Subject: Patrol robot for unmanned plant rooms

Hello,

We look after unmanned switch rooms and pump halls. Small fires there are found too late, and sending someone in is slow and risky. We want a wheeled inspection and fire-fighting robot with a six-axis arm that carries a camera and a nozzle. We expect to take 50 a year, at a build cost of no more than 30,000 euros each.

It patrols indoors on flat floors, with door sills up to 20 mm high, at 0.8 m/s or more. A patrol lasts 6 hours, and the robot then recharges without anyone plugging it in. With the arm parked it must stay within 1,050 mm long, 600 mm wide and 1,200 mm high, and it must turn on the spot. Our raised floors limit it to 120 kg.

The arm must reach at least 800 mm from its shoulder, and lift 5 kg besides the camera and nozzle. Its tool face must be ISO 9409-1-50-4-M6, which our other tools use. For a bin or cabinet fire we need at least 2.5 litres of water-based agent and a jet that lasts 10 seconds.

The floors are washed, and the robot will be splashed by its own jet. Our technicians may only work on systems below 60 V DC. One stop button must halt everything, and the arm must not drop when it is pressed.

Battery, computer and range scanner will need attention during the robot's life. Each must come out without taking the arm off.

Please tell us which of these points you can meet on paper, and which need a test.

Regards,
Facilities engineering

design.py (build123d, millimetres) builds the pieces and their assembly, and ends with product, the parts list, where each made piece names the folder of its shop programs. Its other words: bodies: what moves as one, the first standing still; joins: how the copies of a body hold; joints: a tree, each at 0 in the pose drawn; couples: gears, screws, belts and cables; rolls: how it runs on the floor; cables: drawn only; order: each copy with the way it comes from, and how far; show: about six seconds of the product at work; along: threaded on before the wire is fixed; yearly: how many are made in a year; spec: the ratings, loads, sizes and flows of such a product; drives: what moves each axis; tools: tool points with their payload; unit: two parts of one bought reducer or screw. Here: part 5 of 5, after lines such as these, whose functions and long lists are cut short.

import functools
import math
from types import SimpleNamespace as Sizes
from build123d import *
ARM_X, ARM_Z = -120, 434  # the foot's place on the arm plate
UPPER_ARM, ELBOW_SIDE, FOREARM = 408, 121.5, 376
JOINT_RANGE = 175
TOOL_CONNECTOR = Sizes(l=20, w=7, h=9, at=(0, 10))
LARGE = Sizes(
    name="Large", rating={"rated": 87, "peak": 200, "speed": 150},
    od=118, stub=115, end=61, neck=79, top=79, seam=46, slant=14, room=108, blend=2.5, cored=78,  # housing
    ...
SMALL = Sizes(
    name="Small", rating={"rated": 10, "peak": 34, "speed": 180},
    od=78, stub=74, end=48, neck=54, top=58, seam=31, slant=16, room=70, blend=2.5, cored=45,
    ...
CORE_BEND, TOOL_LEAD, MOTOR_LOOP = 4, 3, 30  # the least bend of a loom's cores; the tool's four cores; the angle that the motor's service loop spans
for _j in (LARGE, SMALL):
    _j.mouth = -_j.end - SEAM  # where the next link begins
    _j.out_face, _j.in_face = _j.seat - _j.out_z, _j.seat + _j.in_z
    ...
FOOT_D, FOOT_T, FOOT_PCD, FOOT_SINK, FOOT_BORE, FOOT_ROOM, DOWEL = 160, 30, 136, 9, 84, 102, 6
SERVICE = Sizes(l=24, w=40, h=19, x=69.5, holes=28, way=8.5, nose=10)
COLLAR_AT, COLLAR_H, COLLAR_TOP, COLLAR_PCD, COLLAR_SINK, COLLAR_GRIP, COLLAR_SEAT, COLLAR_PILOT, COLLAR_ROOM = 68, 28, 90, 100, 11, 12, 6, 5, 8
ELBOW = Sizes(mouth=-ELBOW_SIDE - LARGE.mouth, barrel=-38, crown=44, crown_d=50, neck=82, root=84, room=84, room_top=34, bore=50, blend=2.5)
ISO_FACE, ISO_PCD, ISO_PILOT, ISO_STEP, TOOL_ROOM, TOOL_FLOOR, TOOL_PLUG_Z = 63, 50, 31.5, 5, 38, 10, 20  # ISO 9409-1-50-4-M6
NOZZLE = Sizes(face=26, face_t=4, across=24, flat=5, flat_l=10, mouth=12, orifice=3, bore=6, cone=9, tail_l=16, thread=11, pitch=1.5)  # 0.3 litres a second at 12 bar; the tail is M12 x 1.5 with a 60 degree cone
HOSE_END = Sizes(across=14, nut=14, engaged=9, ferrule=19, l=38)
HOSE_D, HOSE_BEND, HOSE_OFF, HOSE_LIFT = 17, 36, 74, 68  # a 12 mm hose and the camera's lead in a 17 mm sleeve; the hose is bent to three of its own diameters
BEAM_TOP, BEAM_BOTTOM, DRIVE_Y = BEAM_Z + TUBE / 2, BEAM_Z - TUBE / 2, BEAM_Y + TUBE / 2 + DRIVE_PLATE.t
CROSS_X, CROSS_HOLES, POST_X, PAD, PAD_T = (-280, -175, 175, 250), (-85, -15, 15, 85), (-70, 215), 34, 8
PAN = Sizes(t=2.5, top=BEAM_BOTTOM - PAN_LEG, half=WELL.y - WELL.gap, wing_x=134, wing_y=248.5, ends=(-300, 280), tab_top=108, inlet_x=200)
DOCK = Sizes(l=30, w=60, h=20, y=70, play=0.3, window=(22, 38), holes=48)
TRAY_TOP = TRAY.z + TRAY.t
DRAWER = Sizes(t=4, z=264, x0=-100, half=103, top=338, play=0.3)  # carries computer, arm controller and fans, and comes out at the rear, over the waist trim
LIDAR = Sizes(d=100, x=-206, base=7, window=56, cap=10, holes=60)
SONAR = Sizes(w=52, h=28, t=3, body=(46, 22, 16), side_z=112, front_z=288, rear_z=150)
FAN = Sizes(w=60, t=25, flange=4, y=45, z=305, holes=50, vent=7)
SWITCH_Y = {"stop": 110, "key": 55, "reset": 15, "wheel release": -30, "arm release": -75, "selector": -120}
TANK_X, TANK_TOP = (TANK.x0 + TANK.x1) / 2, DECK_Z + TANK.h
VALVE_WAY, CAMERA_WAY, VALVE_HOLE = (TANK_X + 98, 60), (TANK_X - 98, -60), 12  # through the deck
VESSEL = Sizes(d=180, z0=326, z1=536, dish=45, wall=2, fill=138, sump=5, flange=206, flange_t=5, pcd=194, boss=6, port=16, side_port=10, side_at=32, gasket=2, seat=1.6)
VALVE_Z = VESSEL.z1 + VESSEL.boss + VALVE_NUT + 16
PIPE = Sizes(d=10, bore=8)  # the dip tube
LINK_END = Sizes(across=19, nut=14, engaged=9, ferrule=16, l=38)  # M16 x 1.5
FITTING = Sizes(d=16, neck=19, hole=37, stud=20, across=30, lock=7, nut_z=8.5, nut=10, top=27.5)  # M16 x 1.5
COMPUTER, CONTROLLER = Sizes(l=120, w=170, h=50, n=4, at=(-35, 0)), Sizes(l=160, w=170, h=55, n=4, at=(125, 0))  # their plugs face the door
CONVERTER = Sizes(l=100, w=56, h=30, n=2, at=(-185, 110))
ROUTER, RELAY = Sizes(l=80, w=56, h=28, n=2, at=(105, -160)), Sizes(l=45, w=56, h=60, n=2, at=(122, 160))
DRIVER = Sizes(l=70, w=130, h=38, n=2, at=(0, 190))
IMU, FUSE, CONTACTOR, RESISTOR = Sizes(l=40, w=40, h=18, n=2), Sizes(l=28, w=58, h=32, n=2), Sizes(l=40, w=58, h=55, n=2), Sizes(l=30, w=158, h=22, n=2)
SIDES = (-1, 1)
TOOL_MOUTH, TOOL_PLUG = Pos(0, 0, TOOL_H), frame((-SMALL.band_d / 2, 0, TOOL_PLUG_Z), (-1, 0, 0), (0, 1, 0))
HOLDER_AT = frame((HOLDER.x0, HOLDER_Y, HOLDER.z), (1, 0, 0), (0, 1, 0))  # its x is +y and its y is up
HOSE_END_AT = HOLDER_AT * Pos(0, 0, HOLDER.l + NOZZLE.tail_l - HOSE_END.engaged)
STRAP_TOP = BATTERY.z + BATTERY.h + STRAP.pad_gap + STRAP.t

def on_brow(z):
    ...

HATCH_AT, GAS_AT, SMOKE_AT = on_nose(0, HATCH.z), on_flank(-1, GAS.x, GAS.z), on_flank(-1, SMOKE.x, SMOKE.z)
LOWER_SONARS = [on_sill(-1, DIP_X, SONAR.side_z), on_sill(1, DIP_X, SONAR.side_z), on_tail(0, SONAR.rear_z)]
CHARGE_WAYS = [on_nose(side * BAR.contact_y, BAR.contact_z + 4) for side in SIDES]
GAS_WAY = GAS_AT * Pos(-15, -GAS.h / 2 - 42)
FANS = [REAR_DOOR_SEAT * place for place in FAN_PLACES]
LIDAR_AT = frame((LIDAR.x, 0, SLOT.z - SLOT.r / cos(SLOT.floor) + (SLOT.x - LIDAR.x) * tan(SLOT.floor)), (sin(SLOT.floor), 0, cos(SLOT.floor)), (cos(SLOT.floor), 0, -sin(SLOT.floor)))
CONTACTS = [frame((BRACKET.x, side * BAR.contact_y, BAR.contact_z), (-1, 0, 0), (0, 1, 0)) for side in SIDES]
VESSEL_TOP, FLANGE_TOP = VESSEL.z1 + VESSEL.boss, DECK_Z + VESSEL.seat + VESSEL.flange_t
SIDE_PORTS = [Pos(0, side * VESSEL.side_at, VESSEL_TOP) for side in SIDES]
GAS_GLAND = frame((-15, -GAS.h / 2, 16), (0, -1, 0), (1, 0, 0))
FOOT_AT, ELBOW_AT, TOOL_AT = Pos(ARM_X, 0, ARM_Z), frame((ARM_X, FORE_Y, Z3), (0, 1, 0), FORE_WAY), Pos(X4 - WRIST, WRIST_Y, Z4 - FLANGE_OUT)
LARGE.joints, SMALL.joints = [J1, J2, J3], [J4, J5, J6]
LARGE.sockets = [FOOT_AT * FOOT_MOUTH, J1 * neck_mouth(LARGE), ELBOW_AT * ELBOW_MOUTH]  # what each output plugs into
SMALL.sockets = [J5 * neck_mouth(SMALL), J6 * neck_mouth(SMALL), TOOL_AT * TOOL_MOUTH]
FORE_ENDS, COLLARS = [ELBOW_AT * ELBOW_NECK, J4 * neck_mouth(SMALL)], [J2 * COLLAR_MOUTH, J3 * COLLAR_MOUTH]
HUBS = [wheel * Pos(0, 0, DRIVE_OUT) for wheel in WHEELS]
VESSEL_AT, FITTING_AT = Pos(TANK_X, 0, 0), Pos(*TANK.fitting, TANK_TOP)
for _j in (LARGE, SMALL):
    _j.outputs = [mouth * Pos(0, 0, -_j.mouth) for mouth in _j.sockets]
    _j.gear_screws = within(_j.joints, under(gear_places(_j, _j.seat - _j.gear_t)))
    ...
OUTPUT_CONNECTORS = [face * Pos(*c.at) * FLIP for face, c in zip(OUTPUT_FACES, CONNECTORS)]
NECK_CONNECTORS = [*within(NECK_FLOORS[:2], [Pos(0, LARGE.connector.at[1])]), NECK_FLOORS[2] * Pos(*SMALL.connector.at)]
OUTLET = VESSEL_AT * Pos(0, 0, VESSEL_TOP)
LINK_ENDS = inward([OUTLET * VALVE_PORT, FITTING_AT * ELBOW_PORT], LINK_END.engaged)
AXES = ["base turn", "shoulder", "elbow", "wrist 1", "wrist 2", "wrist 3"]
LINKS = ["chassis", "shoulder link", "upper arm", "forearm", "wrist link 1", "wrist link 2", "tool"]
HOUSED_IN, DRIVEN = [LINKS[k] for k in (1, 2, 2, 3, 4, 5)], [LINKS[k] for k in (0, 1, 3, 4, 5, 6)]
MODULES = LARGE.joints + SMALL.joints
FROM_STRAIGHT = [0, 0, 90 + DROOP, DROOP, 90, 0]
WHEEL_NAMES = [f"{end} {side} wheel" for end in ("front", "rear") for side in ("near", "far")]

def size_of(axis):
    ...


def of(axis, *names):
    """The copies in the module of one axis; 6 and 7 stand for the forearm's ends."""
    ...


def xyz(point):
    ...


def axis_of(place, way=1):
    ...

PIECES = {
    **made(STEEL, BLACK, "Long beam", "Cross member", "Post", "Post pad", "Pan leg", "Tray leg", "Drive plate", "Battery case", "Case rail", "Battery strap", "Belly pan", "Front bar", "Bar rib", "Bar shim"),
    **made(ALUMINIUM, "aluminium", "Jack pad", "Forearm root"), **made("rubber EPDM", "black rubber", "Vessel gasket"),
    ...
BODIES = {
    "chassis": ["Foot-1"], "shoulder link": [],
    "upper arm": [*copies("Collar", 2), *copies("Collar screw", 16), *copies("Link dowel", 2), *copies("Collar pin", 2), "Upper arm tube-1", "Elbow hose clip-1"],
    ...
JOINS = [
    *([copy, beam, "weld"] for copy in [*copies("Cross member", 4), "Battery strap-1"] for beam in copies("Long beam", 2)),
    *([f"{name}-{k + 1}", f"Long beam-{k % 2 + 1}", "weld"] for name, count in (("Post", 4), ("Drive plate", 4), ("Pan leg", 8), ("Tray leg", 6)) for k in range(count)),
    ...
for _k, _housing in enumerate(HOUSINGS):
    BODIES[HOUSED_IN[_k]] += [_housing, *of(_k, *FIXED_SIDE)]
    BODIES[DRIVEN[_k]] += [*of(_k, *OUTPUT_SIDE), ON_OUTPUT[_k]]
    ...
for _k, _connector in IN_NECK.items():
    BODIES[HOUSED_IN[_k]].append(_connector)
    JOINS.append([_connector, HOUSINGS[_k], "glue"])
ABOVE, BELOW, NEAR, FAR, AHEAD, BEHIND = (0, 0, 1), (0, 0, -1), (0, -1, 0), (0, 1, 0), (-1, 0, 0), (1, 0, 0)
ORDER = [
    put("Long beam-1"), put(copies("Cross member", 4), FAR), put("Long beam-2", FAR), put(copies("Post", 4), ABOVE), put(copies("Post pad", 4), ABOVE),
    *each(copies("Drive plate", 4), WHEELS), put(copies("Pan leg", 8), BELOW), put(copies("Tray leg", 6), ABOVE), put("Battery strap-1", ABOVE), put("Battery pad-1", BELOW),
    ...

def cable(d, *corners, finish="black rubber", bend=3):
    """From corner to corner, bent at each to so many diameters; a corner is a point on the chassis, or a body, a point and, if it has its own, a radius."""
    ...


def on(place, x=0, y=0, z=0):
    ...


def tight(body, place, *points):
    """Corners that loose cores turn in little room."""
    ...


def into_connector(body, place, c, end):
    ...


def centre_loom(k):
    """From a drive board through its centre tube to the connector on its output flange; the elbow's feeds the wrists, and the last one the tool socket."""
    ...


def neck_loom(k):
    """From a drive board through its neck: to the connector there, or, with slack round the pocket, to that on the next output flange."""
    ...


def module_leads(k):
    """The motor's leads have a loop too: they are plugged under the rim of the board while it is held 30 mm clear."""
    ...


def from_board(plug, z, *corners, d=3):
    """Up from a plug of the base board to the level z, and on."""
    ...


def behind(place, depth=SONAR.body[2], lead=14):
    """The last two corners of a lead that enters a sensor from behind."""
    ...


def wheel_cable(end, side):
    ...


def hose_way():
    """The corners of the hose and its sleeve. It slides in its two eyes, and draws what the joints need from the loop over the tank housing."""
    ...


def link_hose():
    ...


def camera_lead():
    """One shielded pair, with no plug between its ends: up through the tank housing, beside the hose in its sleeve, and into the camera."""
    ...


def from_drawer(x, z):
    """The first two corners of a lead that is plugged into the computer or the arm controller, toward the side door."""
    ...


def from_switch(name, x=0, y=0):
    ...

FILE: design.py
# Supply rails:
#   48 V drives: battery (54.75 V when full), dock, main fuse (60 A), two contactors in series, and back to the fuse block; from there 30 A to the arm controller, and 20 A to each
#     wheel driver (2 x 6 A rated, 2 x 12 A peak). The brake chopper hangs on this rail, and conducts only above 57 V. It feeds the bridges, and no brake and no logic.
#   48 V control, 1.7 A: from the battery's side of the contactors through a 3 A fuse and two contacts of the safety relay in series. It is the only supply of all ten brakes
#     (3 x 9, 3 x 5 and 4 x 7 W) and of the drive boards' controllers and gate drivers: it goes to both wheel drivers, and through the arm controller into the loom's CONTROL core.
#   48 V electronics: main fuse (10 A) to both converters. The two charging contacts (15 A) go through the dock to the charging port, which is dead until it sees the charger.
#   24 V, 6 A: the arm controller's logic, which feeds the camera over its Ethernet pair; the base board, and from it the safety relay, agent valve, fans, gas and smoke detectors.
#     The board makes 5 V for sonars, inertial sensor and the gauge's transmitter, divides their signals down to 3 V, and reports a vessel under 10 bar.
#   24 V tool: limited to 0.7 A in the arm controller, and off until it is asked for; by the loom's TOOL core and a resettable fuse on the last board to the tool socket, which has no 48 V.
#   12 V, 10 A: computer, router and lidar.
# The key switch wakes the battery with one contact, and tells the base board with the other. Nothing is over 60 V, so there is no earth.
# The emergency stop opens both channels of the safety relay. Each drops one contactor and one torque-off input of both wheel drivers; two more contacts break the control supply,
# and a fifth the valve's lead. So the bridges stop switching, all ten spring brakes close whatever the motors give back, and the agent stops. The camera stays on.
# The relay's status output makes the base board cancel its valve command. The relay closes again only when the reset button is pressed and let go, and only if both
# contactors' mirror contacts show them open.
# The two releases take the control fuse's 48 V through the relay's NC contact, so they work only after a stop, and neither feeds the drive rail:
#   The wheel release button, while it is held, feeds the four wheel brakes alone through the drivers' release inputs. The phases stay open, and about 100 N push the base.
#   The arm release switch, while its key is held over, feeds the loom's CONTROL core. The controller then lifts the brake of the one joint that the selector names, in short pulses and with that
#     motor shorted to damp it; a second person bears the link. The robot parks at a tenth of its charge, which leaves two hours for this.
# Each wheel driver runs the motor, brake and encoder of the two wheels of its side, by one hybrid cable each.
# The loom (48 V, CAN, CONTROL, TOOL) runs from the arm controller from drive board to drive board. Each module has two short looms, which are fitted on the bench and end
# in a connector at its faces; a jacketed extension lies in the upper arm and another in the forearm. In a module the loose high-flex cores, 1.3 mm each, are gripped in a slit
# grommet at the board, twist in the centre tube, and bend to three of their own diameters. A joint or a board is changed without drawing a contact.
#   Large joints: six 0.5 mm2 cores and six 8.5 A contacts a pole, 51 A, behind the 30 A fuse. The arm draws 24 A at rated torque and full speed, and 51 A at most.
#   Wrists: two such cores and two 6.5 A contacts a pole, 13 A, behind a 7 A slow fuse on the elbow's board. They draw 3 A, and 9 A at most.
# Each board runs its joint's motor, brake and two encoders: 6 A or 0.9 A at rated torque, 9 A or 1 A stretched out with the payload, and is laid out for the peak of 14 A or 3 A.
# The camera has a shielded 100 ohm pair of its own, 2.5 m long, from the arm controller along the hose.
# Both cores of a circuit are drawn as one cable, a loom as one bundle, and the ties that hold the looms to frame and tray are left out
TRUNK_Z, LANE_Y, DOCK_Z = 190, 151, STRAP_TOP + DOCK.h / 2
LANE, OVER_DRAWER, DRIVER_TOP = 102, 334, PAN.top + DRIVER.h  # leads keep beside or over the drawer's way
FUSE_X, CONTROLLER_X, COMPUTER_X = CROSS_X[0] + FUSE.l / 2, CONTROLLER.at[0] - CONTROLLER.l / 2, COMPUTER.at[0] + COMPUTER.l / 2
CONTACTOR_X, CONVERTER_X = (CROSS_X[0] + CONTACTOR.l / 2, CROSS_X[1] - CONTACTOR.l / 2), CONVERTER.at[0] + CONVERTER.l / 2
RELAY_FRONT, RELAY_BACK, ROUTER_X = RELAY.at[0] - RELAY.l / 2, RELAY.at[0] + RELAY.l / 2, ROUTER.at[0] - ROUTER.l / 2
VALVE_LEADS = [(VALVE_WAY[0], VALVE_WAY[1] + 1.5 * side) for side in (1, -1)]
POWER, DATA, SAFETY = "#b5231b rubber", "#2f62b0 rubber", "#d9b310 rubber"
CABLES = [
    cable(HOSE_D, *hose_way()), link_hose(), camera_lead(),
    cable(LARGE.cable, (58, CONTROLLER.w / 2, 312), (58, 112, 312), (10, 100, 345), (-40, 30, 395), (ARM_X + 20, 15, 395), (ARM_X + 20, 15, 450), *into_connector(LINKS[0], OUTPUT_CONNECTORS[0], LARGE.connector, 1)),
    *(loom(k) for k in range(6) for loom in (centre_loom, neck_loom)),
    cable(LARGE.cable, *into_connector(LINKS[2], NECK_CONNECTORS[0], LARGE.connector, -1)[::-1],  # the upper arm's extension, with its slack
          *((LINKS[2], on(COLLARS[0], x, y, z)) for x, y, z in ((-17, 22, 50), (22, -18, 110), (-22, -18, 170), (-17, -22, UPPER_ARM - 2 * COLLAR_AT - 50))),
          *into_connector(LINKS[2], NECK_CONNECTORS[1], LARGE.connector, -1)),
    cable(SMALL.cable, *into_connector(LINKS[3], OUTPUT_CONNECTORS[2], SMALL.connector, 1)[::-1],  # the forearm's
          *((LINKS[3], on(ELBOW_AT, x, y, z)) for x, y, z in ((10, 20, -30), (-22, 0, -20), (0, -15, 5), (ELBOW.neck + 30, 0, 0), (180, 24, 0), (240, -24, 0), (FOREARM - SMALL.neck - 30, 0, -16))),
          *into_connector(LINKS[3], NECK_CONNECTORS[2], SMALL.connector, -1)),
    cable(TOOL_LEAD, *into_connector(LINKS[6], OUTPUT_CONNECTORS[5], TOOL_CONNECTOR, 1)[::-1],
          *tight(LINKS[6], TOOL_AT, (14, -8, TOOL_PLUG_Z), (-4, -14, TOOL_PLUG_Z), (-8, 0, TOOL_PLUG_Z)), (LINKS[6], on(TOOL_AT * TOOL_PLUG, z=-8))),
    *(lead for k in range(6) for lead in module_leads(k)),
    cable(9, (-DOCK.l / 2, DOCK.y, DOCK_Z), (-150, DOCK.y, DOCK_Z), (-200, 50, DOCK_Z), (-238, 50, 181), (FUSE_X, 50, 181), finish=POWER),
    cable(9, (CROSS_X[0], 21, 194), (CROSS_X[0], -21, 194), finish=POWER), cable(9, (CONTACTOR_X[0], -60, 194), (CONTACTOR_X[1], -60, 194), finish=POWER),
    cable(9, (CONTACTOR_X[1], -34, 184), (-222, -34, 184), (-240, 30, 181), (FUSE_X, 30, 181), finish=POWER),
    *(cable(7, (FUSE_X, 50 + 22 * side, 198), (-236, 50 + 22 * side, 198), (-236, 50 + 50 * side, TRUNK_Z + 22), (-228, side * LANE_Y, TRUNK_Z + 26), (-130, side * LANE_Y, TRUNK_Z + 26),
            (-41, side * 190, TRUNK_Z), (-41, side * 190, DRIVER_TOP), finish=POWER) for side in SIDES),
    *(wheel_cable(end, side) for end in SIDES for side in SIDES),
    cable(5, (41, 190, DRIVER_TOP), (41, 190, TRUNK_Z - 6), (130, LANE_Y, TRUNK_Z - 6), (193, LANE_Y - 4, TRUNK_Z - 6), (193, 50, TRUNK_Z - 6), (CROSS_X[3] - RESISTOR.l / 2, 50, TRUNK_Z - 6), finish=POWER),
    cable(7, (CROSS_X[0], 35, BEAM_TOP + FUSE.h), (CROSS_X[0], 35, 226), (-212, 0, 226), (-212, -96, 226), (-140, -100, 222), (-105, -170, 222),
          (-105, -170, 284), (-112, -100, 284), (-112, LANE, 284), (0, LANE, 284), (58, 114, 284), (58, CONTROLLER.w / 2, 284), finish=POWER),
    *(cable(4, (FUSE_X, 50 + 10 * side, 199), (-244, 50 + 10 * side, 199), (-220, 50 + 30 * side, 234), (-204, side * 105, 234), (-112, side * 176, 230), (-112, side * 176, 262), (-112, side * 110, 262), (CONVERTER_X, side * 110, 262), finish=POWER)
      for side in SIDES),
    *(cable(4, on(contact, z=-12), on(way, z=2), on(way, z=-24), (-305, side * 12, 122), (-204, side * 12, 122), (-204, 8 + side * 3, 216), (-70, 48 + side * 3, 216), (-DOCK.l / 2, 48 + side * 3, 216), finish=POWER)
      for side, contact, way in zip(SIDES, CONTACTS, CHARGE_WAYS)),
    cable(4, (CONVERTER_X, -95, 264), (-122, -95, 264), (-122, 94, 276), (-100, 94, 294), (-40, LANE, 294), (-40, COMPUTER.w / 2, 294), finish=POWER),
    cable(4, (CONVERTER_X, -128, 256), (-118, -128, 256), (-90, -150, 256), (20, -170, 256), (ROUTER_X, -170, 256), finish=POWER),
    # The lidar's two leads lie in a loop under it, long enough for it to be drawn out at the side and unplugged there
    cable(4, (CONVERTER.at[0], -82, 262), (CONVERTER.at[0], -55, 262), (-170, 45, 262), (-240, 45, 262), (-240, -45, 262), (-214, -45, 262), (-216, -4, 262), on(LIDAR_AT, y=-4.5, z=-LIDAR.base), finish=POWER),
    cable(5, *from_drawer(-25, 304), (-118, LANE, 302), (-128, 62, 254), (-234, 62, 254), (-234, -40, 254), (-180, -40, 254), (-180, 2, 254), (-216, 2, 254), on(LIDAR_AT, y=2, z=-LIDAR.base), finish=DATA),
    cable(4, *from_drawer(10, 308), (10, LANE, OVER_DRAWER), (10, -150, OVER_DRAWER), (10, -150, 262), (ROUTER_X, -150, 262), finish=DATA),
    cable(4, (COMPUTER_X, 40, 290), (CONTROLLER_X, 40, 290), finish=DATA),
    cable(4, on(FOOT_AT, SERVICE.x, 0, FOOT_T), (ARM_X + SERVICE.x, 0, 385), (-20, -130, 345), (*ROUTER.at, 320), (*ROUTER.at, TRAY_TOP + ROUTER.h), finish=DATA),
    from_board("24 V", 290, (-100, 152, 290), (-120, 122, 268), (CONVERTER_X, 122, 268), d=4),
    from_board("computer", 296, (-5, 110, 296), (-5, COMPUTER.w / 2, 296)),
    from_board("drivers", 280, (-100, 176, 280), (-100, 176, 226), (-20, 200, 180), (-20, 200, DRIVER_TOP)),
    cable(3, (20, -190, DRIVER_TOP), (20, -190, 228), (34, -60, 228), (34, 60, 228), (20, 190, 228), (20, 190, DRIVER_TOP), finish="grey rubber"),
    from_board("inertial", 284, (-106, 163, 284), (-106, 163, 234), (-106, 60, 234), (-60, 0, 222), (-IMU.l / 2, 0, 222)),
    from_board("key", 314, (90, 116, 314), (190, 102, 350), (225, SWITCH_Y["key"], 362), *from_switch("key", -5)[::-1], d=4),
    cable(3, *from_switch("key", 5), (240, 100, 345), (240, 160, 300), (168, 168, 290), (168, 168, 228), (160, DOCK.y, 218), (DOCK.l / 2, DOCK.y, 218), finish="grey rubber"),
    cable(4, (CONVERTER_X, 100, 270), (-112, 100, 270), (-98, 94, 278), (40, 96, 278), (80, LANE + 2, 284), (80, CONTROLLER.w / 2, 284), finish=POWER),
    *(cable(d, *from_switch(name), (222, y, z), (185, 102, z), (166, y + 62, 298), (RELAY_BACK, y + 62, 298), finish=SAFETY) for d, name, y, z in ((5, "stop", 98, 342), (4, "reset", 90, 336))),
    # The control supply: fuse to relay, relay to arm controller, and with the torque-off and release cores to each wheel driver
    cable(4, (-288, 65, BEAM_TOP + FUSE.h), (-288, 65, 236), (-240, 95, 236), (120, 95, 236), (163, 178, 236), (163, 178, 272), (RELAY_BACK, 178, 272), finish=POWER),
    cable(4, (RELAY_BACK, 138, 290), (160, 138, 290), (160, CONTROLLER.w / 2, 290), finish=SAFETY),
    cable(5, (RELAY_BACK, 170, 282), (171, 174, 282), (171, 174, 222), (0, 205, 222), (0, 205, DRIVER_TOP), finish=SAFETY),
    cable(5, (RELAY_BACK, 182, 282), (174, 182, 282), (174, 182, 236), (160, 100, 224), (160, -100, 224), (120, -200, 224), (0, -205, 224), (0, -205, DRIVER_TOP), finish=SAFETY),
    # The releases: from the relay's NC contact and back to its terminals. The button's second contact tells the base board; the key's takes 24 V from the arm controller
    # to the selector's common, and the selector's six cores go back to the controller
    *(cable(4, *from_switch(name, 5), (226, 92, z), (180, 104, z), (x, 150, 330), (x, 150, TRAY_TOP + RELAY.h), finish=SAFETY) for name, x, z in (("wheel release", 115, 356), ("arm release", 130, 350))),
    from_board("key", 320, (90, 114, 320), (188, 100, 362), (222, 85, 364), (222, SWITCH_Y["wheel release"], 364), *from_switch("wheel release", -5)[::-1]),
    *(cable(3, *from_drawer(x, 312), (x, LANE, 332), (218, 90, 332), (234, SWITCH_Y[name] + 30, 345), *from_switch(name, -5)[::-1], finish="grey rubber") for name, x in (("arm release", 170), ("selector", 180))),
    cable(3, *from_switch("arm release", y=6), *from_switch("selector", y=6)[::-1], finish="grey rubber"),
    *(from_board(plug, 296 + 4 * side, (80, 112, 296 + 4 * side), (190, 96, 296 + 4 * side), (235, 96, 296 + 4 * side), (235, side * FAN.y, FAN.z), on(fan, z=-DRAWER.t - FAN.t), d=4)
      for plug, side, fan in zip(("near fan", "far fan"), SIDES, FANS)),
    from_board("relay", 292, (80, 170, 292), (RELAY_FRONT, 170, 292)),
    *(cable(3, (RELAY_FRONT, 160 + 4 * k, 299), (-99, 166 + 4 * k, 299), (-99, 166 + 4 * k, 238), (-170 + 10 * k, 30, 238), (x, -40, 238), (x, -40, BEAM_TOP + CONTACTOR.h), finish=SAFETY)
      for k, x in enumerate(CROSS_X[:2])),  # coil and mirror contact of each contactor
    from_board("front sonar", 290, (-45, 106, 290), (-100, 106, 290), (-140, 96, 282), (-268, 80, 282), *behind(on_brow(SONAR.front_z), lead=6)),

    from_board("near sonar", OVER_DRAWER, (20, 105, OVER_DRAWER), (20, -115, OVER_DRAWER), (172, -176, 290), (172, -176, 228), (100, -205, 200), *behind(LOWER_SONARS[0])),
    from_board("far sonar", 276, (50, 114, 276), (150, 114, 276), (166, 184, 264), (166, 184, 228), (100, 205, 212), *behind(LOWER_SONARS[1])),
    from_board("rear sonar", 280, (60, 112, 280), (168, 112, 280), (178, 170, 280), (178, 170, 230), (160, 80, 230), (285, 0, 210), (285, 0, 160), on(LOWER_SONARS[2], z=-SONAR.body[2])),
    from_board("gas", OVER_DRAWER, (38, 105, OVER_DRAWER), (38, -115, OVER_DRAWER), on(GAS_WAY, z=-20), on(GAS_WAY, z=16), on(GAS_AT * GAS_GLAND, z=2), d=4.5),
    from_board("smoke", OVER_DRAWER, (29, 105, OVER_DRAWER), (29, -115, OVER_DRAWER), on(SMOKE_AT, z=-14), on(SMOKE_AT)),
    from_board("valve", 284, (85, 145, 284), (RELAY_FRONT, 145, 284)),
    cable(3, (RELAY_BACK, 145, 286), (175, 145, 286), (175, 120, 400), (*VALVE_LEADS[0], 400), (*VALVE_LEADS[0], VALVE_Z + 2), (TANK_X - 70, 58, VALVE_Z + 2), on(OUTLET, -70, 0, VALVE_Z - VESSEL_TOP + 2),
          on(OUTLET, -55, 0, VALVE_Z - VESSEL_TOP + 2), finish="grey rubber"),
    from_board("pressure", 326, (168, 116, 326), (172, 112, 396), (*VALVE_LEADS[1], 396), (*VALVE_LEADS[1], VESSEL_TOP + 18), on(VESSEL_AT * SIDE_PORTS[1], 16, 0, 18)),
]

product = {
    "name": "Wheeled inspection and fire-fighting robot with a six-axis arm",
    "yearly": 50,
    "pieces": PIECES,
    "bodies": BODIES,
    "joins": JOINS,
    "joints": [  # the arm's own ranges; the controller's fences (the base, base turn past +30 at the tank housing, wrist 3 past 90 with the hose on) are left out
        *({"name": name, "type": "hinge", "on": LINKS[k], "moves": LINKS[k + 1], "at": xyz(MODULES[k].position), "axis": axis_of(MODULES[k]),
           "range": [-JOINT_RANGE - FROM_STRAIGHT[k], JOINT_RANGE - FROM_STRAIGHT[k]]} for k, name in enumerate(AXES)),
        *({"name": f"{name} motor", "type": "hinge", "on": HOUSED_IN[k], "moves": f"{name} rotor", "at": xyz(MODULES[k].position), "axis": axis_of(MODULES[k])} for k, name in enumerate(AXES)),
        *({"name": name, "type": "hinge", "on": LINKS[0], "moves": name, "at": xyz(hub.position), "axis": list(NEAR)} for name, hub in zip(WHEEL_NAMES, HUBS)),
    ],
    "couples": [{"follows": f"{name} motor", "drive": name, "ratio": size_of(k).ratio * (1 if HOUSED_IN[k] == LINKS[k + 1] else -1), "between": of(k, "wave generator", "flexspline"), "unit": True}
                for k, name in enumerate(AXES)],
    # The arm has the reducers of its class, whose rated torque is that at full input speed. Stretched out with 5 kg besides camera and nozzle, the shoulder holds 127 N m
    # and wrist 1 holds 11.3: motors and reducers give 140 and 14 for good. A turn on the spot asks 17 to 23 N m of a wheel.
    "drives": [
        *({"joint": name, "by": of(k, "stator", "rotor"), **size_of(k).rating, "brake": True} for k, name in enumerate(AXES)),
        *({"joint": name, "by": [f"Wheel drive-{k + 1}", f"Wheel hub-{k + 1}"], "rated": 25, "peak": 50, "speed": 510, "brake": True} for k, name in enumerate(WHEEL_NAMES)),
    ],
    "tools": [{"on": "Tool flange-1", "at": xyz(TOOL_AT.position), "payload_kg": 5}],
    "rolls": {"along": list(AHEAD), "wheels": [[name, f"Tyre-{k + 1}"] for k, name in enumerate(WHEEL_NAMES)]},
    "cables": CABLES,
    "order": ORDER,
    "show": [
        {"move": {"roll": 450}, "seconds": 1.5},
        {"move": {"base turn": -35, "shoulder": 20, "elbow": -60, "wrist 1": -30, "wrist 2": 10, "wrist 3": 90}, "seconds": 1.5},
        {"move": {"base turn": 0, "wrist 2": -10, "wrist 3": -90}, "seconds": 1.8},
        {"move": {"shoulder": 0, "elbow": 0, "wrist 1": 0, "wrist 2": 0, "wrist 3": 0}, "seconds": 1.4},
    ],
    "spec": {
        "grams": 98000,  # an estimate: a 24 kg arm on a base of this size with its battery and agent
        "volts": 48, "watts": 200, "run_hours": 6,
        "mates": [["Tool flange-1", "PCD 50"]],
        "flows": [  # up the dip tube to the link hose, with the valve drawn open, through the elbow to the hose, and from the hose out of the nozzle: 3 litres in about 15 seconds
            {"of": "water", "bar": 12, "bore": PIPE.bore, "in": [TANK_X, 0, VESSEL.z0 + 15], "out": xyz(on(LINK_ENDS[0], z=LINK_END.l - 2))},
            {"of": "water", "bar": 12, "bore": PIPE.bore, "in": xyz(on(LINK_ENDS[1], z=LINK_END.l - 2)), "out": xyz(on(FITTING_AT, z=FITTING.top - 2))},
            {"of": "water", "bar": 12, "bore": NOZZLE.orifice, "in": xyz(on(TOOL_AT * HOSE_END_AT, z=HOSE_END.l - 2)), "out": xyz(on(TOOL_AT * HOLDER_AT, z=1 - NOZZLE.face_t))},
        ],
    },
}
